A small maker of linear handling mechanics needs a three-axis gantry module. It sells them bare, in short series, to machine builders who load and unload machines. They bolt the module to their own raised frame and add servos, cabinet and tool. They need a unit that arrives square, takes common motors and survives a commissioning mistake.

The module works indoors, in dusty halls, two shifts a day. Home and end-of-travel switches (24 V) must be fitted and wired to connectors. The maker saws, welds and mills. Its mill takes 2,500 mm, one fitter with a hoist builds each module, and tooling made only for this product may cost 4,000 dollars.

| Need | Target or limit |
|---|---|
| Volume | 100 a year |
| Selling price, without motors | about 12,000 dollars |
| Payload, tool included | 50 kg |
| Working strokes X, Y, Z | 500, 1,300, 250 mm |
| Speed; acceleration, X and Y | 0.67 m/s; 5 m/s² |
| Speed; acceleration, Z | 0.25 m/s; 3 m/s² |
| Buyer's X and Y servos | 750 W, 3,000 rpm; pilot 70, M6 on 90 circle, shaft 19 |
| Buyer's Z servo, with brake | 400 W, 3,000 rpm; pilot 50, M5 on 70 circle, shaft 14 |
| Tool fixing | four M8 on an 80 mm square |
| Frame anchors | M12 |
| Clear opening across the frame | at least 1,600 mm |
| Width over all, motors fitted | at most 2,700 mm |
| Tool face, from the frame's top | from 30 mm above to 150 mm below, or more |
| Change of tool height as the loaded carriage crosses | at most 0.1 mm |
| Tool movement under 250 N along X, Z lowered | at most 0.3 mm |
| X runs into its end at full speed, unbraked | only cheap replaceable parts are lost |
| Mass | at most 450 kg |
| Greasing | every grease point, without dismantling, with a 15 mm coupler |

---

## What the brief loads

With motors and payload, I estimate 105 kg moving along Y and 300 kg along X. With the carriage at one end, the nearer X side moves about 186 kg. Z lifts about 60 kg.

Three cases size the structure: the loaded carriage at mid-span, a side push on the lowered tool, and the bridge hitting its stops.

## Spanning the opening

| Option | At the brief's limits | Verdict |
|---|---|---|
| One beam with a cantilever arm, steel tube 250 x 150 x 10 | 1.03 kN at 1,450 mm: FL³/3EI = 0.19 mm | Over 0.1 mm |
| Two beams, aluminium bridge of that section | about 0.14 mm at the tool, twist included | Over 0.1 mm |
| Two beams, steel tubes with 16 mm walls | stiff, but about 128 kg heavier | Over 450 kg |
| **Two beams, steel tubes with 10 mm walls** | 0.05 mm | Chosen |

The base tubes are 200 x 100 x 10 on 2,100 mm centres, with the 2,300 mm bridge across them. At mid-span the bridge sags FL³/48EI = 0.036 mm. Its twist adds 0.007 mm at the tool, 304 mm out, and the base beams add 0.008 mm.

The far beam is 1,200 mm long and the near one 1,080. The far one also carries the X cable tray, whose outer bracket screw would otherwise miss the tube's end by 13.5 mm.

## Racks for the long axes, a screw for Z

A 25 mm ball screw for Y would be about 1,900 mm long. Its safe whirling speed is near 900 rpm, but 0.67 m/s at 25 mm lead needs 1,600. Linear motors don't suit the price. A module 2 helical rack has no such speed limit. A 20-tooth pinion moves 133.3 mm a turn, so a 10:1 gearbox gives 0.67 m/s at 3,000 rpm.

One X drive gives 1.07 kN, while 300 kg at 5 m/s² needs 1.5 kN. Each base beam therefore gets its own drive, and the buyer's controller keeps the two in step.

The gearboxes stand upright. Lying outside the beams, gearboxes and motors would take the width past 2,700 mm.

| Axis | Needed | Motor gives | Other limits |
|---|---|---|---|
| X, worst side | 186 kg x 5 = 0.93 kN | 2.39 N m x 10 x 0.95 / 21.2 mm = 1.07 kN | gearbox 50 N m / 21.2 mm = 2.36 kN |
| Y | 105 kg x 5 = 0.53 kN | 1.07 kN | same gearbox |
| Z | 60 kg x 12.8 = 0.77 kN; about 1.0 N m with spin-up | 1.27 N m | 16 x 5 screw, 13.5 kN |

On X, seal drag and rotor spin-up use the servo's short-time torque. The pinion overhangs its bearings, which puts about 2.9 kN on the lower taper roller at the motor's rated torque and 8.5 kN at its peak. A 32005 bears over 30 kN static.

Each gearbox sits on a slotted plate. Two jack screws in a push bar set the backlash, and four M8 clamp the plate.

## Keeping the tool out of the way

A Z body fixed to the carriage would hang beside the work even with the tool raised. Here the guide blocks stay on the bracket, and the profile moves with its rails, screw and motor. The tool face runs from 51 mm above the feet's soles to 201 mm below them, between limits.

A floor, an upright and two gussets form the bracket. The gussets are there for the 250 N side push. With X accelerating, 0.3 kN acts about 480 mm below the slide. Across blocks 78 mm apart that is 0.9 kN a block, against a rating of 11.4 kN.

## Rails that stay straight

Each beam carries two size 25 rails and a rack in seats milled 3 mm deep, with a shoulder for each. The 7 mm of wall left takes seven turns of an M6 thread. Feet, thread blocks and end plates are welded on and the tube is stress-relieved before the seats are milled, so welding can't pull them out of line.

Two dowels locate the bridge at each end, one in a round hole and one in a slot. Drilling errors between the pieces don't force the joint.

## Running into the stops

From full speed, X and Y need 0.67²/(2 x 5) = 45 mm, plus 7 mm for a 10 ms reaction. The limits trip 52 mm before the buffers, and Z's trip 13 mm before. Notches let the plates run over the stops. Without them Y would have 1,232 mm, not 1,308.

Unbraked, 300 kg carries 67 J. Each of two buffers takes 34 J over 3.2 mm, which peaks at 21 kN. That force acts 37 mm above the tube and pulls the stop's front screw with 26 kN. An M8 12.9 yields at 36.6 mm² x 1,080 MPa = 39.5 kN.

With the carriage at one end, that side moves 186 kg instead of 150. If the buffer stays as stiff, the peak is 21 x √(186/150) = 23.4 kN and the front screw's pull 29 kN. Its thread in the S235 wall alone would yield at about 170 mm² x 136 MPa = 23 kN. So a 10 mm steel block is welded under the wall at each X stop and tapped with it, which doubles the thread to 46 kN, and M8 x 30 screws reach through both. The pull presses the block against the wall, so the weld only keeps it in place. Y's stops lack it: 105 kg on one buffer pulls 22 kN, too near the bare thread's 23, so they need blocks and M8 x 30 screws too.

The far stop stands 120 mm further out at the -x end. A 120 mm striker on the far saddle makes both sides meet their buffers together.

The blow also reaches the carriage: 42 kN / 300 kg = 140 m/s², 28 times the drives' 5. If nothing gave, each Z block would take 28 x 0.9 = 25 kN against 11.4, and the motors' rotors would load the gearboxes. Unless a sum with the bracket's give clears both, X needs longer buffers, with its stops further apart to keep the stroke.

## Pieces and processes for 100 a year

The tooling budget excludes castings and moulds. The one special tool is the Z profile's extrusion die.

| Pieces | Material | Process and what it asks |
|---|---|---|
| Three tubes | S235 | sawn, welded, relieved, milled; 25 mm holes vent and lift the base tubes |
| End plates, feet, thread blocks | S235 | laser; flat outlines |
| Saddles, carriage plate | S235 | laser blank, milled and ground; one thickness, 15 mm |
| Gearbox plates, push bars | S235 | milled |
| Stops | 42CrMo4 | milled, hardened to 32 HRC |
| Striker; sleeve, retainers | C45 | turned |
| Tray brackets, dogs, sensor post and tabs, flag, Z lock bar, chain driver | S355 | laser, bent where needed; bend radius one thickness |
| Coupling cover; X tray | DC01; galvanised DX51D | laser; the tray is bent |
| Bracket, Z slide, Z plates, spacers, mount, nut housing | 6061-T6 | milled |
| Z profile; Y tray | 6063-T6 | extruded and milled; sawn channel |

Rails, racks, pinions, gearboxes, ball screw, bearings, coupling, sensors and cable chain are bought.

## Switches, leads and grease

Ten inductive sensors give two X homes, two X limits, and a home and two limits each for Y and Z. Their leads end in two junction boxes, one on the bridge and one on the upright. A 12-link chain behind the far beam serves X. At the -x end its fold turns 24 mm above the far foot, clear of the anchor's nut. The Y and Z chains are the buyer's, and a tray and tapped holes wait for them.

Nipples on the inner blocks face sideways. Grooves under the plates leave 9 mm above their axes, where a 15 mm coupler needs 7.5. The X chain's driver ends 12.5 mm beside the nearest axis; 8 mm further in, it would leave only 4.5. The chain's end bracket, under the driver, stays 11 mm from that axis.

## Building and servicing it

1. Level the beams and anchor the near one. Fit rails and racks, then ream the tubes through the racks' dowel holes.
2. Slide on the blocks, then fit stops and saddles, with the saddle screws loose.
3. Lower the bridge onto its dowels, square it and run it along X. Tighten the far anchors and the saddle screws within reach, lift the bridge to tighten the rest, then set it back and bolt it through its open ends.
4. Fit the bridge's rails, rack, blocks and stops, then carriage and drives, and set the backlash.
5. Build the Z module on the bench and put its lock bar on, bolt it to the bracket and lower both onto the carriage.
6. Fit trays, chain and leads, then grease.

Buffers unscrew, and every sensor can be changed on the built machine.

## Check against the brief

| Target | Verdict |
|---|---|
| Payload 50 kg | Met by calculation |
| Strokes | X and Y met between limits: 507 and 1,308 mm. Z to be tested: 252 mm leaves only 2 mm for the switches' scatter; a longer profile must give any more |
| Speeds, accelerations | Met by calculation; X uses short-time torque |
| Motors, tool, anchors | Met: pilots 70 and 50, circles 90 and 70, bores 19 and 14; M8 on 80 mm; 13.5 mm holes |
| Opening | Met: 1,770 mm between feet, over 1,600 |
| Width | Met: 2,431 mm, under 2,700 |
| Mill's 2,500 mm | Met: the longest tube is 2,300 mm |
| Tool height | Met: 51 mm above, 201 below |
| Height change in crossing | To be tested: bending takes 0.05 mm, and any error in the rail seats' straightness adds to it. ISO 2768-mK allows 0.8 mm, so the seats need their own tolerance, within the 0.05 left |
| Side push | To be tested; the bracket alone is estimated at 0.14 mm. The Z profile's and guides' give must be added, and the profile stiffened if the sum passes 0.3 |
| Unbraked crash | To be tested, after the sums for Z blocks and gearboxes: with the carriage at one end the front screw is pulled with 29 kN, its thread holds 46 and the screw itself 39.5. The crash test must also show that the tube's wall stays flat |
| Mass | Met by estimate: 340 kg; a sum by assemblies gives 371 |
| Greasing | Met on the drawing: the tightest X nipple has 9 mm above its axis and 11 to the chain's end bracket, where the coupler needs 7.5. All are to be tried on the first build |
| Switches | Met: ten, wired |
| Dusty halls, two shifts | Not shown: blocks have wipers, but rails and racks lie open. Covers, and lives for the buyer's cycle, must be worked out |
| Arrives square | Not shown: dowels square the bridge, but the base beams need a transport frame, not in the model yet |
| Price, tooling | Not costed; standard tube, racks, laser-cut sheet and a single die serve them |

These weak spots stay open:

- The ball screw doesn't hold Z until the buyer's brake motor is coupled. Until then, and whenever the motor comes off, a lock bar screwed between Z slide and tool plate carries ram and tool, 60 kg: 590 N on 34 mm² is 17 MPa. It holds the tool face 41 mm above the feet's soles. Before Z is driven, the bar goes back to its place on the slide, with the same two M6 screws. All this is done by hand, and Z falls if the bar is forgotten. Before release it needs a catch that works by itself.
- A dog passes its sensor in 15 ms at full speed, so the controller must latch the limit. The buyer has yet to be asked whether his can.
- The tool plate, motor mount and Z slide each sit on two round-holed dowels, so some will need fitting by hand until one hole of each pair becomes a slot.
- Cut edges on tubes and plates come sharp and are drawn without a chamfer. The fitter breaks them by about 0.5 mm before painting, which costs some bench time.

## Open points

Release waits for the trials that the table names: Z's stroke, the height change in crossing, the side push, the unbraked crash and the greasing. It also waits for the costing and the changes named above.

design.py (build123d, millimetres) builds the pieces and their assembly, and ends with product, the parts list, where each made piece names the folder of its shop programs. Its other words: bodies: what moves as one, the first standing still; joins: how the copies of a body hold; joints: a tree, each at 0 in the pose drawn; stops: copies that meet at the end of a range; loops: pins that close a linkage; couples: gears, screws, belts and cables; cables: drawn only; order: each copy with the way it comes from, and how far; show: about six seconds of the product at work; stands: false if it is held, hung or bolted down; mounted: what a wall, door or bench holds; part_of: the larger machine; carries: the load of its use; yearly: how many are made in a year; spec: the ratings, loads, sizes and flows of such a product; drives: what moves each axis; tools: tool points with their payload; tolerances: datums, sizes and fits that matter, by piece. Part 1 of 4:

FILE: design.py
"""Three-axis rack gantry module, sold without motors. X runs along the base beams, Y along the bridge, Z upright."""

import math
from collections import defaultdict
from typing import NamedTuple

from build123d import *


class Thread(NamedTuple):
    pitch: float
    core: float
    clear: float
    head: float
    counterbore: float
    key: float


class Guide(NamedTuple):
    rail_w: float
    rail_h: float
    waist: float
    screw: int
    hole: float
    counterbore: float
    sink: float
    height: float
    gap: float
    block_w: float
    block_l: float
    cap_l: float
    pattern: float
    tapped: float


class Beam(NamedTuple):
    length: float
    width: float
    height: float
    gauge: float
    rail_l: float
    rack_l: float
    stop_x: float
    stop_y: float
    dog_y: float
    lift_in: float
    tail: float  # further length at the +x end
    notches: tuple  # how deep the stops enter the two ends of the plate that rides on the beam
    eyes: tuple  # how far inside these ends the limit sensors look down


# ISO metric threads, with the heads of ISO 4762
M = {3: Thread(0.5, 2.5, 3.4, 5.5, 6.5, 2.5), 4: Thread(0.7, 3.3, 4.5, 7, 8, 3), 5: Thread(0.8, 4.2, 5.5, 8.5, 10, 4),
     6: Thread(1, 5, 6.6, 10, 11, 5), 8: Thread(1.25, 6.8, 9, 13, 14, 6), 10: Thread(1.5, 8.5, 11, 16, 18, 8)}
SPARE_PITCHES, REAMER_SPARE = 3, 2  # in a blind hole the drill goes so far past the tap, and past the reamer
BREAK = 0.5  # chamfer of edges and lead-ins

# Profile rails, ISO 12090 sizes 25 (low block) and 15
G25 = Guide(rail_w=23, rail_h=22, waist=16, screw=6, hole=7, counterbore=11, sink=9, height=36, gap=5.5, block_w=48, block_l=58, cap_l=11.5, pattern=35, tapped=9)
G15 = Guide(rail_w=15, rail_h=15, waist=11, screw=4, hole=4.5, counterbore=7.5, sink=5.3, height=28, gap=4.3, block_w=34, block_l=39.4, cap_l=9.5, pattern=26, tapped=5)
RAIL_PITCH, RAIL_END, BALL_PLAY = 60, 15, 0.1
NIPPLE_DOWN, WIPER_T = 6, 3
GREASE_NIPPLE_D = 6  # thread, major diameter
GREASE_NIPPLE_DEEP = 5.5  # length of the thread
GREASE_NIPPLE_AF = 7  # hexagon, across flats
GREASE_NIPPLE_BODY = 3  # height of the hexagon
GREASE_NIPPLE_ANGLE = 0  # the head's lean from the thread's axis
GREASE_NIPPLE_Z = 3  # height at which the head's axis leaves the thread's
GREASE_NIPPLE_OUT = 0  # along the head's axis to its foot
GREASE_NIPPLE_HEAD = 6.5  # diameter of the head's bead, which the coupler grips
ELBOW_D = 6  # thread, major diameter
ELBOW_DEEP = 5.5  # length of the thread
ELBOW_AF = 9  # hexagon, across flats
ELBOW_BODY = 12.5  # height of the hexagon
ELBOW_ANGLE = 90  # the head's lean from the thread's axis
ELBOW_Z = 8.0  # height at which the head's axis leaves the thread's
ELBOW_HEAD = 6.5  # diameter of the head's bead, which the coupler grips
Z_ELBOW_AF, Z_ELBOW_BODY, Z_ELBOW_TURN = 7, 11.5, 15  # the M4 nipples of the size 15 blocks look a little away from their rail
EXTENSION_L, EXTENSION_TAPPED = 25, 8  # brings a nipple's head out past the saddle's drive end
RELIEF_W, RELIEF_DEEP, RELIEF_FROM = 16, 3, 10  # room under a plate for a DIN 71412 coupler up to 18 across

# Beams: hollow sections with seats milled into the top wall
TAB_EYE, HOME_AHEAD = 12, 24  # a tab holds a limit sensor so far beyond its plate's +x end, and a home sensor further out
BASE = Beam(length=1045, width=200, height=100, gauge=136, rail_l=1016, rack_l=1000, stop_x=513, stop_y=0, dog_y=-35, lift_in=55,
            tail=35, notches=(44, 16), eyes=(11, -TAB_EYE))  # tail and notches give the braking way
FAR_MORE = 2 * RAIL_PITCH  # the far beam, its rails and its rack run so much further toward -x
FAR_BASE = BASE._replace(length=BASE.length + FAR_MORE, rail_l=BASE.rail_l + FAR_MORE, rack_l=BASE.rack_l + FAR_MORE, stop_x=BASE.stop_x + FAR_MORE / 2)
BRIDGE = Beam(length=2300, width=250, height=150, gauge=192, rail_l=2286, rack_l=2000, stop_x=938, stop_y=-28, dog_y=-59, lift_in=58,
              tail=0, notches=(38, 38), eyes=(6, -TAB_EYE))
WALL, CORNER = 10, 15
SEAT, SEAT_SPARE = 3, 1  # depth of a seat, and its room on the side away from the shoulder
SPAN = BRIDGE.length - BASE.width
LIFT_D = 25
END_T, END_GAP = 5, 0.2  # a plate is let into each end of a tube, welded round and ground flush
WINDOW_W, WINDOW_H, WINDOW_R = 184, 118, 14
CAP_W, CAP_H, CAP_RIM, CAP_T, CAP_DISH = 120, 90, 12, 6, 1.5
CAP_AT = (-30, 5)  # along y and downward from the middle of the near beam's end
CAP_HOLE_W, CAP_HOLE_H, CAP_DEEP, CAP_WALL, CAP_BARB, CAP_PLAY = 90, 56, 12, 1.8, 0.8, 0.2
FOOT_L, FOOT_W, FOOT_T, FOOT_R = 100, 330, 12, 3
ANCHOR_D, ANCHOR_PITCH = 13.5, 280  # ISO 273 holes for M12 anchors
FOOT_SLOT_L, FOOT_SLOT_W = 82, 14  # passes the studs that hold the tube on the mill

# Where bridge and carriage stand
BRIDGE_X, CARRIAGE_Y = 76, 120

# Helical racks and pinions, DIN 867 profile
MODULE, TEETH, PRESSURE, BACKLASH = 2, 20, 20, 0.1
TOOTH_PITCH = 20 / 3
HELIX = math.acos(math.pi * MODULE / TOOTH_PITCH)
FLANK = math.atan(math.tan(math.radians(PRESSURE)) / math.cos(HELIX))
PITCH_R = TEETH * TOOTH_PITCH / (2 * math.pi)
RACK, RACK_BACK, RACK_HOLE_IN, RACK_PITCH, RACK_SINK, RACK_DOWEL_IN = 24, 40, 8, 125, 7, 32
PINION_Y = RACK_BACK - RACK + MODULE - PITCH_R
PINION_L, PINION_FACE, PINION_HUB = 42, 26, 36
RETAINER_D, RETAINER_L, RETAINER_SINK = 26, 5.5, 2.24 * 8  # draws the pinion onto the shaft's shoulder; countersunk for ISO 10642
DOWEL_D, DOWEL_L, DOWEL_GRIP = 6, 30, 0.02  # the hole that keeps a dowel is reamed so much under
SLOT_PLAY, SLOT_BAND = 0.06, 0.02  # of a slot for an ISO 2338 m6 dowel; the band is plus or minus on each flank

# Planetary gearboxes; z = 0 is the mounting face. The input takes an 80-frame servo: pilot 70, M6 on 90, shaft 19
GEAR_D, GEAR_FOOT, GEAR_FOOT_T, GEAR_PILOT, GEAR_PILOT_L, GEAR_PCD = 80, 90, 12, 80, 14, 100
GEAR_NOSE, GEAR_NOSE_L = 48, 17  # holds the output seal
RING_FROM, RING_TO, FLARE_FROM, FLARE_TO, GEAR_H = 30, 88, 98, 122, 134
SPIGOT_D, SPIGOT_FROM = 70, 71  # of the adapter in the ring
INPUT_SQUARE, INPUT_PILOT, INPUT_PCD, INPUT_BORE, INPUT_HUB, INPUT_ROOM = 82, 70, 90, 19, 48, 58
SHAFT_D, SHAFT_L, SHAFT_SHOULDER, SHAFT_TAPPED = 22, 36, -19, 19
KEY_SHAFT, KEY_HUB = 3.5, 2.8  # depths of the DIN 6885 keyways
PARALLEL_KEY_B = 6  # width
PARALLEL_KEY_H = 6  # height
PARALLEL_KEY_L = 25  # length over the round ends
PARALLEL_KEY_CHAMFER = 0.3  # chamfer of the long edges
KEY_SEAT = Plane((SHAFT_D / 2 - KEY_SHAFT, 0, SHAFT_SHOULDER - SHAFT_L / 2), x_dir=(0, 0, 1), z_dir=(1, 0, 0))
SUN, PLANET, GEAR_MODULE, PLANET_FROM, PLANET_W, PLANET_PIN = 12, 48, 0.6, 41, 16, 10
JOURNAL, JOURNAL_SHOULDER, GEAR_BEARING_D = 25, 31, 47
# Two 32005 taper rollers, back to back: the lower one takes 2.9 kN at rated and 8.5 kN at peak thrust, about a quarter of its static rating
GEAR_BEARING_W, GEAR_BEARING_Z = 15, (-8, 15)
INPUT_BEARING_W, INPUT_BEARING_Z = 12, 73  # 6005
SEALS = ((-GEAR_NOSE_L, "+Z"), (95, "-Z"))  # air side of each DIN 3760 seal, and the way to the grease
SHAFT_SEAL_D = 25  # shaft diameter
SHAFT_SEAL_OD = 40  # outer diameter, of the housing's bore
SHAFT_SEAL_W = 7  # width
SHAFT_SEAL_DUST = 0  # dust lips: 0 for type A, 1 for type AS
RATIO = 2 + 2 * PLANET // SUN
ORBIT = (SUN + PLANET) * GEAR_MODULE / 2

# Gearbox plates and the bars that push them into mesh
PLATE_T = 15
ADJUST_L, ADJUST_W, CLAMP_X, CLAMP_Y, CLAMP_SLOT = 96, 150, 30, 64, 13
BAR_W, BAR_Y, BAR_SCREW_X, JACK_X, JACK_L = 16, -92, 40, 22, 30
PINION_HOLE = 60
WASHER_T, JACK_NUT_T = 1.6, 3

# Saddles (x from the bridge's middle) and carriage plate (x along the bridge)
SADDLE_FROM, SADDLE_TO, SADDLE_BLOCKS, SADDLE_DRIVE = -178, 232, (-136, -36, 64, 164), 176
BRIDGE_SEAT_FROM = (SPAN - BASE.width) / 2 - SEAT_SPARE  # from here outward the bridge's underside is milled for the saddles
BRIDGE_BOLT_X, BRIDGE_BOLT_Y = 72, (66, -14)  # y outward from the base beam's middle
BRIDGE_DOWEL_D, BRIDGE_DOWEL_L, BRIDGE_DOWELS = 12, 24, [(100, -22), (-100, 22)]  # they keep Y square to X when one side jams
BRIDGE_SLOT_L, BRIDGE_SLOT_W = 14, BRIDGE_DOWEL_D + SLOT_PLAY  # a reamed hole places each saddle by its first dowel, a slot clocks it by the second
CARRIAGE_L, CARRIAGE_BLOCKS, CARRIAGE_DRIVE = 440, (-176, -58, 58, 176), 135
NOTCH_W, NOTCH_R = 24, 6.5
STRIKER_NOTCH_W = 28  # the flat between its round corners seats the striker's whole hexagon

# Stops, buffers, and the dogs that trip the sensors. An unbraked bridge strikes each stop with 21 kN, or one side with 23.4 if the carriage is there;
# that pulls the front screw with 29 of the 39.5 kN at which it yields
STOP_L, STOP_NOSE, STOP_W, STOP_H, STOP_NOSE_H, STOP_BEVEL, STOP_R = 35, 44, 20, 45, 16, 15, 4.5
STOP_SOLE, STOP_WINDOW, STOP_SCREWS, STOP_ROUNDED = 8, (10, 26, 27), (10, 26), (2, 5, 6)  # the last: corners of the outline
THREAD_BLOCK_L, THREAD_BLOCK_W, THREAD_BLOCK_T = 36, 30, 10  # under the wall at each X stop, to double the thread
STOP_CHIN = STOP_H - STOP_NOSE_H
STOP_OUTLINE = [(0, 0), (STOP_L, 0), (STOP_L, STOP_CHIN), (STOP_NOSE, STOP_CHIN), (STOP_NOSE, STOP_H), (STOP_BEVEL, STOP_H), (0, STOP_H - STOP_BEVEL)]
BUFFER_D, BUFFER_T, BUFFER_STUD = 14, 6, 8
Z_BUFFER_D, Z_BUFFER_T = 20, 16
NIPPLE_POCKET_D, NIPPLE_POCKET_DEEP, NIPPLE_POCKET_OUT = 20, 7, 3  # room in the Z end plates for the blocks' nipples as a buffer gives
STRIKER_AF, STRIKER_STUD, STRIKER_STUD_L = 13, 6, 10  # a bar on the far saddle, so that both sides meet their -x buffers together
STRIKER_RELIEF_D, STRIKER_RELIEF_W, STRIKER_LEAD_IN = 4.6, 2, 0.8
DOG_T, DOG_W, DOG_H, DOG_L, DOG_TOP, DOG_SCREWS = 1.5, 12, 13, 30, 10, (18, 25)  # outward from the edge that trips the sensor

# Trays
Y_TRAY_T, Y_TRAY_W, Y_TRAY_H, Y_TRAY_L, Y_TRAY_SCREW_Z, Y_TRAY_SCREWS = 2, 75, 28, 2215, 20, (-900, -400, 100, 600, 1100)
X_TRAY_T, X_TRAY_W, X_TRAY_H, X_TRAY_L, X_TRAY_SPAN, X_TRAY_OUT, X_TRAY_SCREW = 1.5, 56, 18, 450, 400, 38, 12
ANGLE_T, ANGLE_W, ANGLE_H, ANGLE_L, ANGLE_DROP, ANGLE_SCREW = 3, 40, 36, 62, 19, 10
ANGLE_X, ANGLE_Z = 362, -38
X_TRAY_ANGLE_Z = -80

# X cable chain: its lower run lies in the tray, it folds over at the -x end, and its upper run hangs on the far saddle
LINK_PITCH, CHAIN_H, CHAIN_W, CHAIN_WALL, CHAIN_BAR, CHAIN_BAR_T = 45, 36, 50, 6, 16, 4
CHAIN_FOLD_X = -351  # the pins at which the two runs end; the driver then leaves room for a coupler on the nipple beside it
LOWER_LINKS, UPPER_LINKS, CHAIN_RISE, LINK_SWING = 4, 6, 80, 72  # two more links make the fold; the swing gives a radius of 38
CHAIN_PIN, CHAIN_PLAY, CHAIN_SKID = 10, 0.2, 3  # the cheeks carry the cross bars clear of the tray's screws
CHAIN_FIXED_X = CHAIN_FOLD_X + (LOWER_LINKS + 1) * LINK_PITCH
DRIVER_X = CHAIN_FOLD_X + (UPPER_LINKS + 1) * LINK_PITCH - BRIDGE_X
DRIVER_W, DRIVER_SCREW, DRIVER_OUT = 30, 8, 63  # the arm that takes the chain's moving end
SPARE_DRIVER_X = 200  # for a chain along the front

# Bracket: x from the bridge's middle, z from the carriage plate's top
BRACKET_Y, BRACKET_W, BRACKET_T = 15, 350, 20
FLOOR_FROM, UPRIGHT_X, UPRIGHT_TOP = -71, 197, 204
UPRIGHT_BOTTOM, UPRIGHT_KNEE, UPRIGHT_FOOT_W = -264, -100, 140  # it narrows to leave a finger's room beside the saddles
UPRIGHT_HALF = [(UPRIGHT_FOOT_W / 2, UPRIGHT_BOTTOM), (BRACKET_W / 2, UPRIGHT_KNEE), (BRACKET_W / 2, UPRIGHT_TOP)]
UPRIGHT_OUTLINE = [*UPRIGHT_HALF, *[(-y, z) for y, z in reversed(UPRIGHT_HALF)]]
GUSSET_T, GUSSET_TOE, GUSSET_FLAT = 16, 43, 22
GUSSET_OUTLINE = [(FLOOR_FROM, BRACKET_T), (UPRIGHT_X, BRACKET_T), (UPRIGHT_X, UPRIGHT_TOP), (UPRIGHT_X - GUSSET_FLAT, UPRIGHT_TOP), (FLOOR_FROM, BRACKET_T + GUSSET_TOE)]
FLOOR_ROW, FLOOR_PITCH = 60, 70
UPRIGHT_SPARE_Z = 148
Z_CHAIN_Y, Z_CHAIN_Z = -110, 60  # the fixed end of the buyer's Z chain
FLOOR_DOWEL_X, FLOOR_SLOT_Y, FLOOR_HOLE_Y = 30, -35, 105  # a reamed hole places the floor on one dowel, a slot clocks it on the other
FLOOR_DOWELS = [(FLOOR_DOWEL_X, FLOOR_SLOT_Y), (FLOOR_DOWEL_X, FLOOR_HOLE_Y)]
FLOOR_SLOT_L, FLOOR_SLOT_W = 8, DOWEL_D + SLOT_PLAY
GUSSET_SCREW_X, GUSSET_SCREW_Z = (-40, 60, 160), (60, 115, 170)

# Z module: x and y from the ball screw's axis, z from the floor
SCREW_X = 304
Z_W, Z_BACK, Z_FLOOR, Z_SEAT, Z_CHANNEL, Z_GAUGE = 120, 41, 29, 7, 56, 86
Z_SHOULDER, SLIDE_LIP = 2, 3  # milled datum edges for the rails and for the blocks
Z_SLOT_X, Z_SLOT_MOUTH, Z_SLOT_LIP, Z_SLOT_W, Z_SLOT_DEEP = 25, 4.5, 2, 7.5, 5.5  # for M4 square nuts
Z_TOP_PLATE, Z_MOUNT, Z_PROFILE_TOP, Z_TOP = 468, 480, 535, 573
Z_BOTTOM, Z_RAIL_L, Z_PLATE_FROM, Z_BUFFER_X = 22, 420, -43, -33
TOP_PLATE_GAP = 0.5  # the top plate hangs on the dowelled motor mount, clear of the profile
MOUNT_FROM, MOUNT_W, MOTOR_FLANGE_T = -Z_FLOOR, 72, 9
MOTOR_PILOT, MOTOR_PILOT_L, MOTOR_PCD, MOTOR_SHAFT = 50, 4, 70, 14  # 60-frame servo
MOUNT_ROOM, MOUNT_NECK, MOUNT_WEB = 36, 23, 6
COVER_W, COVER_H, COVER_T, COVER_Z, COVER_SCREW = 70, 56, 1.5, 535, 28
HATCH_W, HATCH_H, HATCH_R, HATCH_DEEP = 30, 46, 6, 21  # reaches the coupling's screws
TOOL_L, TOOL_T, TOOL_PATTERN, TOOL_DOWEL_Y = 100, 20, 80, (-20, 10)  # the dowels take a tool one way round only
SLIDE_Z, SLIDE_L, SLIDE_W, SLIDE_T, SLIDE_BLOCK = 168, 136, 128, 24, 39
LOCK_W, LOCK_L, LOCK_TAPPED = 18, 2 * SLIDE_BLOCK + 18, 10  # parked on the slide's edge; one hole lower it ties the slide to the tool plate
SPACER_W, SPACER_TOP, SPACER_SCREW_Z, SPACER_PITCH = 40, 545, 390, 68  # the spacers run up the upright as its ribs
Z_DOWEL_D, Z_DOWEL_L, Z_DOWEL_IN, END_DOWEL_IN = 8, 70, 14, 12
GREASE_WAY_D, GREASE_WAY_Y, GREASE_WAY_Z = 3, -10, -9  # from the slide's edge through the housing into the nut, z from the slide's middle
O_RING_BORE, O_RING_CORD, O_RING_SEAT = 4, 1.5, 1.2  # seals that way between slide and housing
HOUSING_W, HOUSING_L, HOUSING_SCREW_Y, HOUSING_SCREW_Z = 50, 50, 20, (1, -17)
BALL_D, LEAD, NUT_D, NUT_L, NUT_FLANGE, NUT_FLANGE_T, NUT_FLATS, NUT_PCD = 16, 5, 28, 40, 48, 10, 40, 38  # DIN 69051 nut
FIXED_D, FIXED_L, FIXED_THREAD, DRIVE_END_D, DRIVE_END_L, FREE_D, FREE_L = 12, 36, 14, 10, 15, 10, 11
FIXED_OD, FREE_OD, Z_BEARING_W, INNER_RING = 28, 26, 8, 5.1  # 7001 and 6000
SLEEVE_D, SLEEVE_L, LOCK_NUT_D, LOCK_NUT_L, COUPLING_D, COUPLING_L, COUPLING_GRIP = 17, 8, 20, 8, 30, 40, 12
SLIT, COUPLING_SEAT, COUPLING_SCREWS = 1, 4, [(10.5, COUPLING_GRIP / 2), (10.5, COUPLING_L - COUPLING_GRIP / 2)]
SLEEVE_BORE, SLEEVE_CHAMFER, FREE_SEAT = FIXED_D + 0.1, 0.3, FREE_L + 2
SHIM_BORE, SHIM_T = 20, 0.3  # picked at assembly so that the top plate clamps the outer rings
FIXED_SEAT = 2 * Z_BEARING_W + SHIM_T
CIRCLIP_D, CIRCLIP_T = 9.6, 1  # DIN 471
Z_BLOCK_X = Z_SEAT - G15.height
SLIDE_X = Z_BLOCK_X - SLIDE_T
UPRIGHT_FACE = UPRIGHT_X + BRACKET_T - SCREW_X
Z_STEP = Z_TOP_PLATE - TOP_PLATE_GAP
Z_RAIL_Z = (Z_BOTTOM + Z_TOP_PLATE) / 2
TOOL_X = Z_PLATE_FROM + TOOL_L / 2

# Sensors and their wiring
# From a limit to its buffer: with 10 ms to react, X and Y stop from 0.67 m/s at 5 m/s2, and Z from 0.25 m/s at 3 m/s2
SENSE_GAP, TRIP, Z_TRIP = 2, 52, 13  # air gap and braking ways
FLAT_L, FLAT_W, FLAT_H, FLAT_EYE, FLAT_TAPPED, FLAT_SCREWS = 30, 12, 18, 6, 8, (8, 18)
BARREL_D, BARREL_L, BARREL_HEAD, BARREL_BOOT, SENSOR_NUT_AF, SENSOR_NUT_T = 12, 18, 14, 36, 17, 4
LONG_BARREL_L = 28  # reaches down to the dogs of X and Y
TAB_T, TAB_W, TAB_BACK, TAB_SCREW_X, TAB_SCREW_Y = 3, 24, -11, -6, 7  # x from the plate's end
FLAG_FROM, FLAG_W, FLAG_SCREWS, Z_SENSOR_X, STRIP_R = -25, 26, (3, 20), -17, 2
POST_Y, POST_TOE, POST_SCREW_Y, POST_TIP, POST_FROM, POST_TO, POST_SCREW_Z = 70, 95, 86, -2, 253, 552, (275, 400, 525)
BOX_W, BOX_H, PORT_PITCH, PORT_D, PORT_DEEP, PLUG_L = 30, 16, 15, 8, 6, 24  # IEC 61076-2-104 M8 ports
BRIDGE_BOX_Y, CARRIAGE_BOX_Y, CARRIAGE_BOX_Z = 850, 140, 50
LEAD_D, LEAD_R, LEAD_GAP, LEAD_OFF, LEAD_HOLE, GROMMET_BORE = 3, 10, 4, 4, 20, 15
LEAD_X, LEAD_IN_Y, LEAD_OUT_Y, UPRIGHT_LEAD_Y = 16, -890, 775, 108
CLIP_W, CLIP_WALL, CLIP_SCREW, CLIP_FOOT = 8, 1.2, 11, 3
HOME_LEAD_X, HOME_LEAD_Y, FLOOR_LEAD_X = SADDLE_TO - 4, 84, 140
LIMIT_LEAD_X, GROMMET_ROOM = -96, 28  # where the X limit's lead rises through the saddle into the bridge
CROSS_LEAD_X = -126  # where the lead of the near Y limit crosses the rail, between two blocks
CARRIAGE_LEAD_X = UPRIGHT_LEAD_Y + BRACKET_Y - CARRIAGE_Y

# Levels and travels
BASE_TOP = FOOT_T + BASE.height
RIDE = G25.height - SEAT
SADDLE_TOP = BASE_TOP + RIDE + PLATE_T
BRIDGE_TOP = SADDLE_TOP - SEAT + BRIDGE.height
CARRIAGE_TOP = BRIDGE_TOP + RIDE + PLATE_T
X_TRAY_X, X_TRAY_Z = CHAIN_FIXED_X - X_TRAY_SPAN / 2 + FAR_MORE / 2, X_TRAY_ANGLE_Z - ANGLE_DROP + ANGLE_T  # from the far beam's origin
STOP_REACH = STOP_NOSE + BUFFER_T
X_END, Y_END = (beam.stop_x - STOP_REACH for beam in (BASE, BRIDGE))
# Buffer to buffer 611, 1412 and 278; limit to limit 507, 1308 and 252, for working strokes of 500, 1300 and 250
X_RANGE = [-X_END - BRIDGE_X - SADDLE_FROM - BASE.notches[0], X_END + BASE.tail - BRIDGE_X - SADDLE_TO + BASE.notches[1]]
Y_RANGE = [-Y_END - CARRIAGE_Y + CARRIAGE_L / 2 - BRIDGE.notches[0], Y_END - CARRIAGE_Y - CARRIAGE_L / 2 + BRIDGE.notches[1]]
Z_RANGE = [SLIDE_Z + SLIDE_L / 2 + Z_BUFFER_T - Z_TOP_PLATE, SLIDE_Z - SLIDE_L / 2 - Z_BUFFER_T - Z_BOTTOM]
FLAG_Z, FLAG_SCREW_Z = Z_MOUNT, (Z_TOP_PLATE + Z_MOUNT) / 2
Z_LOW, Z_HIGH = (FLAG_Z + end + math.copysign(FLAG_W / 2 - Z_TRIP, end) for end in Z_RANGE)
Z_SENSORS = (Z_LOW, Z_HIGH - HOME_AHEAD, Z_HIGH)

BOTH = (-1, 1)
UP = (Align.CENTER, Align.CENTER, Align.MIN)
DOWN = (Align.CENTER, Align.CENTER, Align.MAX)
WAYS = {"+X": (1, 0, 0), "-X": (-1, 0, 0), "+Y": (0, 1, 0), "-Y": (0, -1, 0), "+Z": (0, 0, 1), "-Z": (0, 0, -1)}


# ---------------------------------------------------------------- hole patterns


def facing(point, up):
    """A place whose z points along up."""
    return Plane(point, x_dir=(0, 1, 0) if "X" in up else (1, 0, 0), z_dir=WAYS[up]).location


class Holes(NamedTuple):
    """Holes in the face that looks along up at that level; spots are the other two coordinates. For screws, size is the thread."""

    what: str
    kind: str  # tapped, clear, drilled or reamed
    size: float
    up: str
    level: float
    depth: float
    spots: list
    sink: float = 0
    blind: bool = False

    @property
    def d(self):
        return M[self.size].clear if self.kind == "clear" else self.size

    @property
    def core(self):
        """The drill for these holes."""
        return M[self.size].core if self.kind == "tapped" else round(self.d - 0.2, 1) if self.kind == "reamed" else self.d

    @property
    def spare(self):
        """How far that drill goes past the depth of a blind hole."""
        return SPARE_PITCHES * M[self.size].pitch if self.kind == "tapped" else REAMER_SPARE if self.kind == "reamed" else 0

    @property
    def points(self):
        k = "XYZ".index(self.up[1])
        return [(*spot[:k], self.level, *spot[k:]) for spot in self.spots]

    def seats(self, frame=Location(), lift=0):
        """Where the screws' heads bear."""
        return [frame * facing(point, self.up) * Pos(0, 0, lift - self.sink) for point in self.points]


def grid(xs, ys):
    return [(x, y) for x in xs for y in ys]


def pair(half, middle=0):
    return (middle - half, middle + half)


def row(count, pitch, middle=0):
    return [middle + (k - (count - 1) / 2) * pitch for k in range(count)]


def corners(circle, y=0):
    half = circle / 2 * math.cos(math.radians(45))
    return grid(pair(half), pair(half, y))


def rail_row(length, middle=0):
    return row(int((length - 2 * RAIL_END) // RAIL_PITCH) + 1, RAIL_PITCH, middle)


def rack_row(length):
    return row(round(length / RACK_PITCH), RACK_PITCH)


def block_spots(guide, centres):
    return [spot for x, y in centres for spot in grid(pair(guide.pattern / 2, x), pair(guide.pattern / 2, y))]


def by_name(*patterns):
    return {pattern.what: pattern for pattern in patterns}


def ends(beam, half):
    """Two like places toward the ends of a beam."""
    return (-half, half + beam.tail)


def dog_edges(beam):
    """Where each limit sensor's eye is when its plate has the braking way left."""
    return [x - s * (TRIP + eye - notch) for s, x, eye, notch in zip(BOTH, ends(beam, beam.stop_x - STOP_REACH), beam.eyes, beam.notches)]


def beam_holes(beam, lifted_ends=2):
    rack_y = RACK_BACK - RACK_HOLE_IN
    stops = [(x, beam.stop_y) for screw in STOP_SCREWS for x in ends(beam, beam.stop_x - screw)]
    lifting = grid(ends(beam, beam.length / 2 - beam.lift_in)[:lifted_ends], [-beam.height / 2])
    return [Holes("rails", "tapped", G25.screw, "+Z", -SEAT, WALL - SEAT, grid(rail_row(beam.rail_l), pair(beam.gauge / 2))),
            Holes("rack", "tapped", 6, "+Z", -SEAT, WALL - SEAT, grid(rack_row(beam.rack_l), [rack_y])),
            Holes("rack dowels", "reamed", DOWEL_D - DOWEL_GRIP, "+Z", -SEAT, WALL - SEAT, grid(pair(beam.rack_l / 2 - RACK_DOWEL_IN), [rack_y])),
            Holes("stops", "tapped", 8, "+Z", 0, WALL, stops),
            Holes("studs", "clear", 6, "-Z", -beam.height, WALL, stops),  # for the studs that hold the tube on the mill
            Holes("dogs", "tapped", 3, "+Z", 0, WALL, [(edge + s * x, beam.dog_y) for s, edge in zip(BOTH, dog_edges(beam)) for x in DOG_SCREWS]),
            Holes("front lifting holes", "drilled", LIFT_D, "-Y", -beam.width / 2, WALL, lifting),
            Holes("back lifting holes", "drilled", LIFT_D, "+Y", beam.width / 2, WALL, lifting)]


def bracket_holes(up, xs, z):
    side = WAYS[up][1]
    return Holes(f"{'back' if side > 0 else 'front'} tray brackets", "tapped", 6, up, side * BASE.width / 2, WALL, [(x, z) for at in xs for x in pair(ANGLE_SCREW, at)])


def rider_holes(beam, blocks, drive, eye, end):
    """What a saddle and the carriage plate have in common. The eye is that of the flat sensor."""
    return [Holes("blocks", "clear", G25.screw, "+Z", PLATE_T, PLATE_T, block_spots(G25, grid(blocks, pair(beam.gauge / 2))), 6.5),
            Holes("gearbox plate", "tapped", 8, "+Z", PLATE_T, PLATE_T, grid(pair(CLAMP_X, drive), pair(CLAMP_Y))),
            Holes("push bar", "tapped", 6, "+Z", PLATE_T, PLATE_T, grid(pair(BAR_SCREW_X, drive), [BAR_Y])),
            Holes("sensor", "clear", 3, "+Z", PLATE_T, PLATE_T, [(eye + x, beam.dog_y) for x in FLAT_SCREWS], 5.5),
            Holes("sensor tab", "tapped", 4, "-Z", 0, 8, grid([end + TAB_SCREW_X], pair(TAB_SCREW_Y, beam.dog_y)), blind=True)]


def clip_holes(what, up, level, clips):
    spots = [(x + round(CLIP_SCREW * math.cos(math.radians(a))), y + round(CLIP_SCREW * math.sin(math.radians(a)))) for x, y, a in clips]
    return Holes(what, "tapped", 3, up, level, 6, spots, blind=True)


SADDLE_SENSOR, CARRIAGE_SENSOR = SADDLE_FROM + BASE.eyes[0], BRIDGE.eyes[0] - CARRIAGE_L / 2
TAB_EYES = (TAB_EYE, TAB_EYE + HOME_AHEAD)
# A lead clip is the place of its leads and the angle at which its screw stands from there
HOME_CLIPS = [(164, HOME_LEAD_Y, 90), (208, HOME_LEAD_Y, 90)]
FLOOR_CLIPS = [(FLOOR_LEAD_X, y, 0) for y in (50, 150)]
FLOOR_BOLTS = grid(pair(FLOOR_ROW), row(5, FLOOR_PITCH)[1:])
FLOOR_SLOT_FLANKS = [[x, FLOOR_SLOT_Y, BRACKET_T / 2] for x in pair(FLOOR_SLOT_W / 2, FLOOR_DOWEL_X)]
BRIDGE_DOWEL_HOLES, BRIDGE_SLOTS = (grid(pair(SPAN / 2, y), [-x]) for x, y in BRIDGE_DOWELS)
BRIDGE_SLOT_ENDS = [[x, y + BRIDGE_SLOT_L / 2, (SEAT + WALL) / 2 - BRIDGE.height] for x, y in BRIDGE_SLOTS]
GUSSET_Y = pair((BRACKET_W - GUSSET_T) / 2)
Z_BLOCKS = grid(pair(Z_GAUGE / 2), pair(SLIDE_BLOCK))
Z_END_SCREWS, Z_END_DOWELS = grid((15, 33), pair(Z_GAUGE / 2)), grid([24], pair(34))
MOUNT_SCREWS, MOUNT_DOWELS = (grid(pair(23), zs) for zs in ((24, 46), [35]))
TOP_PLATE_SCREWS = grid(pair(15), pair(22))
NIPPLE_POCKETS = grid([Z_BLOCK_X + NIPPLE_DOWN], pair(Z_GAUGE / 2 + NIPPLE_POCKET_OUT))

BASE_HOLES = by_name(*beam_holes(BASE), bracket_holes("-Y", pair(ANGLE_X), ANGLE_Z))
FAR_BASE_HOLES = by_name(
    *beam_holes(FAR_BASE),
    bracket_holes("-Y", pair(ANGLE_X + FAR_MORE / 2), ANGLE_Z),
    bracket_holes("+Y", pair(X_TRAY_SPAN / 2, X_TRAY_X), X_TRAY_ANGLE_Z))
BRIDGE_HOLES = by_name(
    *beam_holes(BRIDGE, lifted_ends=1),
    Holes("spare rack fixing", "tapped", 6, "+Z", -SEAT, WALL - SEAT, grid(pair((BRIDGE.rack_l + RACK_PITCH) / 2), [RACK_BACK - RACK_HOLE_IN])),
    Holes("saddles", "clear", 10, "-Z", SEAT - BRIDGE.height, WALL - SEAT, grid([s * (SPAN / 2 + y) for s in BOTH for y in BRIDGE_BOLT_Y], pair(BRIDGE_BOLT_X))),
    Holes("saddle dowels", "reamed", BRIDGE_DOWEL_D, "-Z", SEAT - BRIDGE.height, WALL - SEAT, BRIDGE_DOWEL_HOLES),
    Holes("limit lead", "drilled", LEAD_HOLE, "-Z", SEAT - BRIDGE.height, WALL - SEAT, [(BASE.dog_y - SPAN / 2, -LIMIT_LEAD_X)]),
    Holes("leads in", "drilled", LEAD_HOLE, "-Z", -BRIDGE.height, WALL, [(LEAD_IN_Y, -LEAD_X)]),
    Holes("leads out", "drilled", LEAD_HOLE, "-Y", -BRIDGE.width / 2, WALL, [(LEAD_OUT_Y, -BRIDGE.height / 2)]),
    Holes("junction box", "tapped", 4, "-Y", -BRIDGE.width / 2, WALL, grid(pair(2.5 * PORT_PITCH, BRIDGE_BOX_Y), [-BRIDGE.height / 2])),
    Holes("tray", "tapped", 4, "+Y", BRIDGE.width / 2, WALL, grid(Y_TRAY_SCREWS, [SADDLE_TOP + Y_TRAY_SCREW_Z - BRIDGE_TOP])))
SADDLE_HOLES = by_name(
    *rider_holes(BASE, SADDLE_BLOCKS, SADDLE_DRIVE, SADDLE_SENSOR, SADDLE_TO),
    Holes("bridge", "tapped", 10, "+Z", PLATE_T, PLATE_T, grid(pair(BRIDGE_BOLT_X), [s * y for s in BOTH for y in BRIDGE_BOLT_Y])),
    Holes("bridge dowels", "reamed", BRIDGE_DOWEL_D - DOWEL_GRIP, "+Z", PLATE_T, PLATE_T, BRIDGE_DOWELS),
    clip_holes("home lead clips", "+Z", PLATE_T, HOME_CLIPS),
    Holes("spare fixing", "tapped", 4, "+Z", PLATE_T, PLATE_T, [*grid([SADDLE_FROM + 13], (*pair(64), -93, -18)), (SADDLE_FROM + 22, -18)]),
    Holes("striker", "tapped", STRIKER_STUD, "-X", SADDLE_FROM + BASE.notches[0], STRIKER_STUD_L + 2, [(BASE.stop_y, PLATE_T / 2)], blind=True),
    *(Holes(f"{side} chain driver", "tapped", 3, up, s * BASE.width / 2, 6, grid(pair(DRIVER_SCREW, x), [PLATE_T / 2]), blind=True)
      for side, up, s, x in (("front", "-Y", -1, SPARE_DRIVER_X), ("back", "+Y", 1, DRIVER_X))))
CARRIAGE_HOLES = by_name(
    *rider_holes(BRIDGE, CARRIAGE_BLOCKS, CARRIAGE_DRIVE, CARRIAGE_SENSOR, CARRIAGE_L / 2),
    Holes("bracket", "tapped", 8, "+Z", PLATE_T, PLATE_T, [(y + BRACKET_Y - CARRIAGE_Y, -x) for x, y in FLOOR_BOLTS]),
    Holes("dowels", "reamed", DOWEL_D - DOWEL_GRIP, "+Z", PLATE_T, PLATE_T, [(y + BRACKET_Y - CARRIAGE_Y, -x) for x, y in FLOOR_DOWELS]),
    Holes("chain driver", "tapped", 6, "+Z", PLATE_T, PLATE_T, grid((-174, -106, -22, 22), [BRIDGE.width / 2 - 8])))
ADJUST_HOLES = by_name(Holes("gearbox", "clear", 6, "-Z", 0, PLATE_T, corners(GEAR_PCD, PINION_Y), 6.5))
BAR_HOLES = by_name(
    Holes("fixing", "clear", 6, "+Z", PLATE_T, PLATE_T, grid(pair(BAR_SCREW_X), [0]), 6.5),
    Holes("jack screws", "tapped", 6, "-Y", -BAR_W / 2, BAR_W, grid(pair(JACK_X), [PLATE_T / 2])))
STOP_HOLES = by_name(
    Holes("fixing", "clear", 8, "+Z", STOP_H, STOP_H, grid(STOP_SCREWS, [0]), STOP_H - STOP_SOLE),
    Holes("buffer", "tapped", 5, "+X", STOP_NOSE, 12, [(0, STOP_H - STOP_NOSE_H / 2)]))
THREAD_BLOCK_HOLES = by_name(
    Holes("stop", "tapped", 8, "+Z", THREAD_BLOCK_T, THREAD_BLOCK_T, [(x - sum(STOP_SCREWS) / 2, 0) for x in STOP_SCREWS]))
FLOOR_HOLES = by_name(
    Holes("carriage", "clear", 8, "+Z", BRACKET_T, BRACKET_T, FLOOR_BOLTS, 9),
    Holes("spare fixing", "clear", 8, "+Z", BRACKET_T, BRACKET_T, grid(pair(FLOOR_ROW), [-2 * FLOOR_PITCH]), 9),
    Holes("dowels", "reamed", DOWEL_D, "+Z", BRACKET_T, BRACKET_T, [(FLOOR_DOWEL_X, FLOOR_HOLE_Y)]),
    Holes("sensor screws", "drilled", M[3].counterbore, "+Z", BRACKET_T, BRACKET_T, [(-y, x + CARRIAGE_Y - BRACKET_Y) for x, y in CARRIAGE_HOLES["sensor"].spots]),
    clip_holes("lead clips", "-Z", 0, FLOOR_CLIPS),
    Holes("gussets", "clear", 6, "-Z", 0, BRACKET_T, grid(GUSSET_SCREW_X, GUSSET_Y), 6.5),
    Holes("upright", "tapped", 8, "+X", UPRIGHT_X, 17, grid(row(5, FLOOR_PITCH), [BRACKET_T / 2]), blind=True))
GUSSET_HOLES = by_name(
    Holes("floor", "tapped", 6, "-Z", BRACKET_T, 14, grid(GUSSET_SCREW_X, [0]), blind=True),
    Holes("upright", "tapped", 6, "+X", UPRIGHT_X, 14, grid([0], GUSSET_SCREW_Z), blind=True))
UPRIGHT_HOLES = by_name(
    Holes("floor", "clear", 8, "+X", BRACKET_T, BRACKET_T, FLOOR_HOLES["upright"].spots, 9),
    Holes("gussets", "clear", 6, "+X", BRACKET_T, BRACKET_T, grid(GUSSET_Y, GUSSET_SCREW_Z), 6.5),
    Holes("slide", "clear", 8, "-X", 0, BRACKET_T, [(y, z + SLIDE_Z - CARRIAGE_TOP) for y, z in Z_BLOCKS], 9),
    Holes("spare fixing", "clear", 8, "-X", 0, BRACKET_T, [(0, UPRIGHT_SPARE_Z)], 9),
    Holes("spacers", "tapped", 8, "+X", BRACKET_T, 14, grid(pair(Z_GAUGE / 2), row(5, SPACER_PITCH, SPACER_SCREW_Z - CARRIAGE_TOP)), blind=True),
    Holes("chain anchor", "tapped", 5, "+X", BRACKET_T, 12, grid(pair(X_TRAY_SCREW, Z_CHAIN_Y), [Z_CHAIN_Z]), blind=True),
    Holes("dowels", "reamed", Z_DOWEL_D - DOWEL_GRIP, "+X", BRACKET_T, BRACKET_T, grid(pair(Z_GAUGE / 2), [SLIDE_Z - CARRIAGE_TOP])),
    Holes("sensor post", "tapped", 4, "+X", BRACKET_T, 10, [(POST_SCREW_Y, z - CARRIAGE_TOP) for z in POST_SCREW_Z], blind=True),
    Holes("junction box", "tapped", 4, "+X", BRACKET_T, 11, grid([CARRIAGE_BOX_Y], pair(3.5 * PORT_PITCH, CARRIAGE_BOX_Z)), blind=True),
    Holes("leads", "drilled", LEAD_HOLE, "+X", BRACKET_T, BRACKET_T, [(UPRIGHT_LEAD_Y, -PLATE_T - LEAD_OFF)]))
SPACER_HOLES = by_name(
    Holes("screws", "clear", 8, "+X", SLIDE_X, SLIDE_X - UPRIGHT_FACE, grid([0], pair(SLIDE_BLOCK))),
    Holes("upright", "clear", 8, "+X", SLIDE_X, SLIDE_X - UPRIGHT_FACE, grid([0], row(5, SPACER_PITCH, SPACER_SCREW_Z - SLIDE_Z)), 9),
    Holes("dowel", "drilled", Z_DOWEL_D + 0.2, "+X", SLIDE_X, SLIDE_X - UPRIGHT_FACE, [(0, 0)]))
SLIDE_HOLES = by_name(
    Holes("blocks", "clear", G15.screw, "-X", SLIDE_X, SLIDE_T, block_spots(G15, Z_BLOCKS), 8.2),
    Holes("nut housing", "clear", 5, "-X", SLIDE_X, SLIDE_T, grid(pair(HOUSING_SCREW_Y), HOUSING_SCREW_Z), 8.5),
    Holes("upright", "tapped", 8, "-X", SLIDE_X, SLIDE_T, Z_BLOCKS),
    Holes("dowels", "reamed", Z_DOWEL_D, "-X", SLIDE_X, SLIDE_T, grid(pair(Z_GAUGE / 2), [0])),
    Holes("lock", "tapped", 6, "+Y", SLIDE_W / 2, LOCK_TAPPED, grid([SLIDE_X + SLIDE_T / 2], pair(SLIDE_BLOCK)), blind=True),
    Holes("grease way", "drilled", M[GREASE_NIPPLE_D].core, "-Y", -SLIDE_W / 2, SLIDE_W / 2 + GREASE_WAY_Y + 2, [(SLIDE_X + SLIDE_T / 2, GREASE_WAY_Z)], blind=True),
    Holes("nipple", "tapped", GREASE_NIPPLE_D, "-Y", -SLIDE_W / 2, 8, [(SLIDE_X + SLIDE_T / 2, GREASE_WAY_Z)], blind=True),
    Holes("grease outlet", "drilled", GREASE_WAY_D, "+X", Z_BLOCK_X, SLIDE_T / 2, [(GREASE_WAY_Y, GREASE_WAY_Z)], blind=True))
HOUSING_HOLES = by_name(
    Holes("nut", "tapped", 5, "+Z", HOUSING_L / 2, 12, corners(NUT_PCD), blind=True),
    Holes("grease way", "drilled", GREASE_WAY_D, "-X", Z_BLOCK_X, NUT_D / 2, [(GREASE_WAY_Y, GREASE_WAY_Z)]),
    Holes("slide", "tapped", 5, "-X", Z_BLOCK_X, 12, SLIDE_HOLES["nut housing"].spots, blind=True))
PROFILE_HOLES = by_name(
    Holes("rails", "tapped", G15.screw, "-X", Z_SEAT, 8, grid(pair(Z_GAUGE / 2), rail_row(Z_RAIL_L, Z_RAIL_Z - Z_BOTTOM)), blind=True),
    Holes("chain driver", "tapped", 5, "+X", Z_BACK, Z_BACK - Z_FLOOR, grid(pair(54), [Z_MOUNT - Z_BOTTOM + z for z in (10, 45)])),
    Holes("motor mount", "clear", 5, "+X", Z_BACK, Z_BACK - Z_FLOOR, [(y, z + Z_MOUNT - Z_BOTTOM) for y, z in MOUNT_SCREWS], 5.5),
    Holes("mount dowels", "reamed", DOWEL_D - DOWEL_GRIP, "+X", Z_BACK, Z_BACK - Z_FLOOR, [(y, z + Z_MOUNT - Z_BOTTOM) for y, z in MOUNT_DOWELS]),
    Holes("tool plate", "tapped", 8, "-Z", 0, 21, Z_END_SCREWS, blind=True),
    Holes("end dowels", "reamed", DOWEL_D - DOWEL_GRIP, "-Z", 0, END_DOWEL_IN + 1, Z_END_DOWELS, blind=True))
TOP_PLATE_HOLES = by_name(
    Holes("screw passage", "drilled", MOUNT_NECK, "-Z", 0, Z_MOUNT - Z_TOP_PLATE, [(0, 0)]),
    Holes("motor mount", "clear", 5, "-Z", 0, Z_MOUNT - Z_TOP_PLATE, TOP_PLATE_SCREWS, 5.5),
    Holes("buffer", "tapped", 5, "-Z", 0, Z_MOUNT - Z_TOP_PLATE, [(Z_BUFFER_X, 0)]),
    *(Holes(f"{side} flag", "tapped", 4, up, s * Z_W / 2, 10, grid(FLAG_SCREWS, [FLAG_SCREW_Z - Z_TOP_PLATE]), blind=True)
      for side, up, s in (("front", "-Y", -1), ("back", "+Y", 1))))
TOOL_HOLES = by_name(
    Holes("profile", "clear", 8, "-Z", -TOOL_T, TOOL_T, Z_END_SCREWS, 9),
    Holes("profile dowels", "reamed", DOWEL_D, "+Z", 0, TOOL_T, Z_END_DOWELS),
    Holes("tool", "tapped", 8, "-Z", -TOOL_T, TOOL_T, grid(pair(TOOL_PATTERN / 2, TOOL_X), pair(TOOL_PATTERN / 2))),
    Holes("lock", "tapped", 6, "+Y", SLIDE_W / 2, LOCK_TAPPED, [(SLIDE_X + SLIDE_T / 2, -TOOL_T / 2)], blind=True),
    Holes("tool dowels", "reamed", DOWEL_D, "-Z", -TOOL_T, TOOL_T, list(zip(pair(TOOL_PATTERN / 2, TOOL_X), TOOL_DOWEL_Y))),
    Holes("buffer", "tapped", 5, "+Z", 0, 10, [(Z_BUFFER_X, 0)], blind=True))
MOUNT_HOLES = by_name(
    Holes("motor", "tapped", 5, "+Z", Z_TOP - Z_MOUNT, 12, corners(MOTOR_PCD), blind=True),
    Holes("top plate", "tapped", 5, "-Z", 0, 12, TOP_PLATE_SCREWS, blind=True),
    Holes("profile", "tapped", 5, "+X", Z_FLOOR, 13, MOUNT_SCREWS, blind=True),
    Holes("dowels", "reamed", DOWEL_D, "+X", Z_FLOOR, DOWEL_L - (Z_BACK - Z_FLOOR) + 1, MOUNT_DOWELS, blind=True),
    Holes("cover", "tapped", 3, "-X", MOUNT_FROM, 6, grid(pair(COVER_SCREW), [COVER_Z - Z_MOUNT]), blind=True))

# Folded pieces: the middle line of the sheet, corner to corner; the inside radius is one thickness
DOG_LINE = [(-DOG_L, DOG_T / 2), (DOG_T / 2 - DOG_TOP, DOG_T / 2), (DOG_T / 2 - DOG_TOP, DOG_H - DOG_T / 2), (0, DOG_H - DOG_T / 2)]
DRIVER_Z = X_TRAY_Z + X_TRAY_T + CHAIN_RISE + CHAIN_H - RIDE
DRIVER_LINE = [(TAB_T / 2, PLATE_T), (TAB_T / 2, DRIVER_Z + TAB_T / 2), (DRIVER_OUT, DRIVER_Z + TAB_T / 2)]
ANGLE_LINE = [(-ANGLE_L, ANGLE_T / 2 - ANGLE_DROP), (-ANGLE_T / 2, ANGLE_T / 2 - ANGLE_DROP), (-ANGLE_T / 2, ANGLE_H - ANGLE_DROP)]
POST_LINE = [(UPRIGHT_FACE + TAB_T / 2, POST_TOE), (UPRIGHT_FACE + TAB_T / 2, POST_Y + TAB_T / 2), (POST_TIP, POST_Y + TAB_T / 2)]
X_TRAY_LINE = [(s * (X_TRAY_W - X_TRAY_T) / 2, z) for s in BOTH for z in (X_TRAY_T / 2, X_TRAY_H)[::s]]

Y_TRAY_Y = (BRIDGE.length - Y_TRAY_L) / 2
POST_Z = (POST_FROM + POST_TO) / 2
DOG_HOLES = by_name(Holes("fixing", "clear", 3, "+Z", DOG_T, DOG_T, [(-x, 0) for x in DOG_SCREWS]))
DRIVER_HOLES = by_name(
    Holes("saddle", "clear", 3, "+Y", TAB_T, TAB_T, grid(pair(DRIVER_SCREW), [PLATE_T / 2])),
    Holes("chain", "tapped", 4, "-Z", DRIVER_Z, TAB_T, grid([0], pair(X_TRAY_SCREW, X_TRAY_OUT))))
ANGLE_HOLES = by_name(
    Holes("beam", "clear", 6, "-Y", -ANGLE_T, ANGLE_T, grid(pair(ANGLE_SCREW), [0])),
    Holes("tray", "tapped", 4, "-Z", -ANGLE_DROP, ANGLE_T, grid([0], pair(X_TRAY_SCREW, -X_TRAY_OUT))))
X_TRAY_HOLES = by_name(Holes("fixing", "clear", 4, "+Z", X_TRAY_T, X_TRAY_T, grid(pair(X_TRAY_SPAN / 2), pair(X_TRAY_SCREW))))
Y_TRAY_HOLES = by_name(Holes("fixing", "clear", 4, "+Y", Y_TRAY_T - Y_TRAY_W / 2, Y_TRAY_T, [(y - Y_TRAY_Y, Y_TRAY_SCREW_Z) for y in Y_TRAY_SCREWS]))
POST_HOLES = by_name(
    Holes("fixing", "clear", 4, "+X", UPRIGHT_FACE + TAB_T, TAB_T, [(POST_SCREW_Y, z - POST_Z) for z in POST_SCREW_Z]),
    Holes("sensors", "drilled", BARREL_D + 0.5, "+Y", POST_Y + TAB_T, TAB_T, [(Z_SENSOR_X, z - POST_Z) for z in Z_SENSORS]))
TAB_HOLES = by_name(
    Holes("fixing", "clear", 4, "-Z", 0, TAB_T, grid([TAB_SCREW_X], pair(TAB_SCREW_Y))),
    Holes("sensors", "drilled", BARREL_D + 0.5, "+Z", TAB_T, TAB_T, grid(TAB_EYES, [0])))
FLAG_HOLES = by_name(Holes("fixing", "clear", 4, "+Z", TAB_T, TAB_T, grid(FLAG_SCREWS, [FLAG_Z - FLAG_SCREW_Z])))
LOCK_HOLES = by_name(Holes("fixing", "clear", 6, "+Z", TAB_T, TAB_T, grid([0], pair(SLIDE_BLOCK))))
COVER_HOLES = by_name(Holes("fixing", "clear", 3, "+Z", COVER_T, COVER_T, grid(pair(COVER_SCREW), [0])))


def drill(patterns):
    """Cuts these holes into the part that is being built."""
    for holes in patterns.values():
        with Locations(*holes.seats(lift=holes.sink)):
            Cylinder(holes.d / 2, holes.depth, align=DOWN, mode=Mode.SUBTRACT)
            if holes.sink:
                Cylinder(M[holes.size].counterbore / 2, holes.sink, align=DOWN, mode=Mode.SUBTRACT)
            if holes.blind and holes.spare:
                Cylinder(holes.core / 2, holes.depth + holes.spare, align=DOWN, mode=Mode.SUBTRACT)


def disc(d, z0, z1, mode=Mode.ADD):
    with Locations((0, 0, z0)):
        Cylinder(d / 2, z1 - z0, align=UP, mode=mode)


def bore(d, z0, z1):
    disc(d, z0, z1, Mode.SUBTRACT)


def block(xs, ys, zs, mode=Mode.ADD):
    with Locations((xs[0], ys[0], zs[0])):
        Box(xs[1] - xs[0], ys[1] - ys[0], zs[1] - zs[0], align=Align.MIN, mode=mode)


def rim(builder, d, z):
    """The round edge of that diameter at that height."""
    return builder.edges().filter_by(GeomType.CIRCLE).filter_by(lambda e: abs(e.radius - d / 2) < 1e-6 and abs(e.arc_center.Z - z) < 1e-6)


# ---------------------------------------------------------------- beams


def tube(beam, holes, undersides=(), dowel_slots=()):
    """Along x; the origin lies on its top face, midway along the rails. Undersides are the stretches that are milled from below."""
    with BuildPart() as part:
        with BuildSketch(Plane.YZ.offset(-beam.length / 2)):
            with Locations((0, -beam.height / 2)):
                RectangleRounded(beam.width, beam.height, CORNER)
                RectangleRounded(beam.width - 2 * WALL, beam.height - 2 * WALL, CORNER - WALL, mode=Mode.SUBTRACT)
        extrude(amount=beam.length + beam.tail)
        for edges in seats(beam):
            block(ends(beam, beam.length / 2), edges, (-SEAT, 0), Mode.SUBTRACT)
        for stretch in undersides:
            block(stretch, pair(beam.width / 2), (-beam.height, SEAT - beam.height), Mode.SUBTRACT)
        for at in dowel_slots:
            with BuildSketch(Plane.XY.offset(-beam.height)):
                with Locations(at):
                    SlotOverall(BRIDGE_SLOT_L, BRIDGE_SLOT_W, rotation=90)
            extrude(amount=WALL, mode=Mode.SUBTRACT)
        drill(holes)
    return part.part


def seats(beam):
    """The edges of the rail, rack and rail seats."""
    outer = (beam.gauge + G25.rail_w) / 2
    inner = outer - G25.rail_w - SEAT_SPARE
    return [(-outer, -inner), (RACK_BACK - RACK - SEAT_SPARE, RACK_BACK), (inner, outer)]


def make_base_tube():
    return tube(BASE, BASE_HOLES)


def make_far_base_tube():
    return tube(FAR_BASE, FAR_BASE_HOLES)


def make_bridge_tube():
    return tube(BRIDGE, BRIDGE_HOLES, [(-BRIDGE.length / 2, -BRIDGE_SEAT_FROM), (BRIDGE_SEAT_FROM, BRIDGE.length / 2)], BRIDGE_SLOTS)


def make_base_end_plate():
    with BuildPart() as plate:
        with BuildSketch():
            RectangleRounded(BASE.width - 2 * (WALL + END_GAP), BASE.height - 2 * (WALL + END_GAP), CORNER - WALL)
        extrude(amount=END_T)
    return plate.part


def make_cap_end_plate():
    with BuildPart() as plate:
        with BuildSketch():
            RectangleRounded(BASE.width - 2 * (WALL + END_GAP), BASE.height - 2 * (WALL + END_GAP), CORNER - WALL)
            with Locations(CAP_AT):
                SlotOverall(CAP_HOLE_W, CAP_HOLE_H, mode=Mode.SUBTRACT)
        extrude(amount=END_T)
    return plate.part


def make_bridge_end_plate():
    with BuildPart() as plate:
        with BuildSketch():
            RectangleRounded(BRIDGE.width - 2 * (WALL + END_GAP), BRIDGE.height - 2 * (WALL + END_GAP), CORNER - WALL)
            RectangleRounded(WINDOW_W, WINDOW_H, WINDOW_R, mode=Mode.SUBTRACT)
        extrude(amount=END_T)
    return plate.part


def make_foot():
    with BuildPart() as foot:
        with BuildSketch():
            RectangleRounded(FOOT_L, FOOT_W, FOOT_R)
            SlotOverall(FOOT_SLOT_L, FOOT_SLOT_W, mode=Mode.SUBTRACT)
            with GridLocations(0, ANCHOR_PITCH, 1, 2):
                Circle(ANCHOR_D / 2, mode=Mode.SUBTRACT)
        extrude(amount=FOOT_T)
    return foot.part


def make_end_cap():
    with BuildPart() as cap:
        with BuildSketch():
            Ellipse(CAP_W / 2, CAP_H / 2)
        extrude(amount=CAP_T)
        fillet(cap.edges().group_by(Axis.Z)[-1], CAP_T / 2)
        with BuildSketch(Plane.XY.offset(CAP_T)):
            Ellipse(CAP_W / 2 - CAP_RIM, CAP_H / 2 - CAP_RIM)
        extrude(amount=-CAP_DISH, mode=Mode.SUBTRACT)
        with BuildSketch():
            SlotOverall(CAP_HOLE_W - 2 * CAP_PLAY, CAP_HOLE_H - 2 * CAP_PLAY)
        extrude(amount=-END_T)
        with BuildSketch(Plane((0, 0, -END_T), x_dir=(1, 0, 0), z_dir=(0, 0, -1))):  # a barb that snaps behind the end plate
            SlotOverall(CAP_HOLE_W + 2 * CAP_BARB, CAP_HOLE_H + 2 * CAP_BARB)
        extrude(amount=CAP_DEEP - END_T, taper=10)
        with BuildSketch():
            SlotOverall(CAP_HOLE_W - 2 * CAP_WALL, CAP_HOLE_H - 2 * CAP_WALL)
        extrude(amount=-CAP_DEEP, mode=Mode.SUBTRACT)
    return cap.part


def make_stop():
    left, right, top = STOP_WINDOW
    with BuildPart() as stop:
        with BuildSketch(Plane.XZ) as side:
            Polygon(*STOP_OUTLINE, align=None)
            fillet([side.vertices().sort_by_distance((*STOP_OUTLINE[k], 0))[0] for k in STOP_ROUNDED], STOP_R)
            with Locations((left, STOP_SOLE)):
                RectangleRounded(right - left, top - STOP_SOLE, STOP_R, align=Align.MIN, mode=Mode.SUBTRACT)
        extrude(amount=STOP_W / 2, both=True)
        drill(STOP_HOLES)
    return stop.part


def make_thread_block():
    with BuildPart() as pad:
        Box(THREAD_BLOCK_L, THREAD_BLOCK_W, THREAD_BLOCK_T, align=UP)
        drill(THREAD_BLOCK_HOLES)
    return pad.part


def make_striker():
    with BuildPart() as striker:
        with BuildSketch():
            RegularPolygon(STRIKER_AF / 2, 6, major_radius=False)
        extrude(amount=FAR_MORE)
        disc(STRIKER_RELIEF_D, -STRIKER_RELIEF_W, 0)
        disc(STRIKER_STUD, -STRIKER_STUD_L, -STRIKER_RELIEF_W)
        chamfer(rim(striker, STRIKER_STUD, -STRIKER_STUD_L), STRIKER_LEAD_IN)
    return striker.part


def make_buffer(d, height):
    with BuildPart() as buffer:
        disc(d, 0, height)
        fillet(rim(buffer, d, height), 1.5)
        disc(5, -BUFFER_STUD, 0)
    return buffer.part


# ---------------------------------------------------------------- guides, racks and gearboxes


def rail_section(g, play=0.0):
    w, n, h = g.rail_w / 2 + play, g.waist / 2 + play, g.rail_h
    half = [(w, -play), (w, 0.27 * h), (n, 0.43 * h), (n, 0.58 * h), (w, 0.74 * h), (w, 0.86 * h + play), (w - 0.12 * h, h + play)]
    with BuildSketch(Plane.YZ) as section:
        Polygon(*half, *[(-y, z) for y, z in reversed(half)], align=None)
    return section.sketch


def make_rail(g, length):
    with BuildPart() as rail:
        extrude(rail_section(g), amount=length / 2, both=True)
        with Locations(*[(x, 0, g.rail_h) for x in rail_row(length)]):
            CounterBoreHole(g.hole / 2, g.counterbore / 2, g.sink, g.rail_h)
    return rail.part


def return_ways(g):
    # the four bores in which the balls run back
    with BuildSketch(Plane.YZ) as section:
        with Locations(*grid(pair((g.block_w + g.rail_w) / 4), pair(0.14 * g.rail_h, 0.62 * g.rail_h))):
            Circle(0.12 * g.rail_h)
    return section.sketch
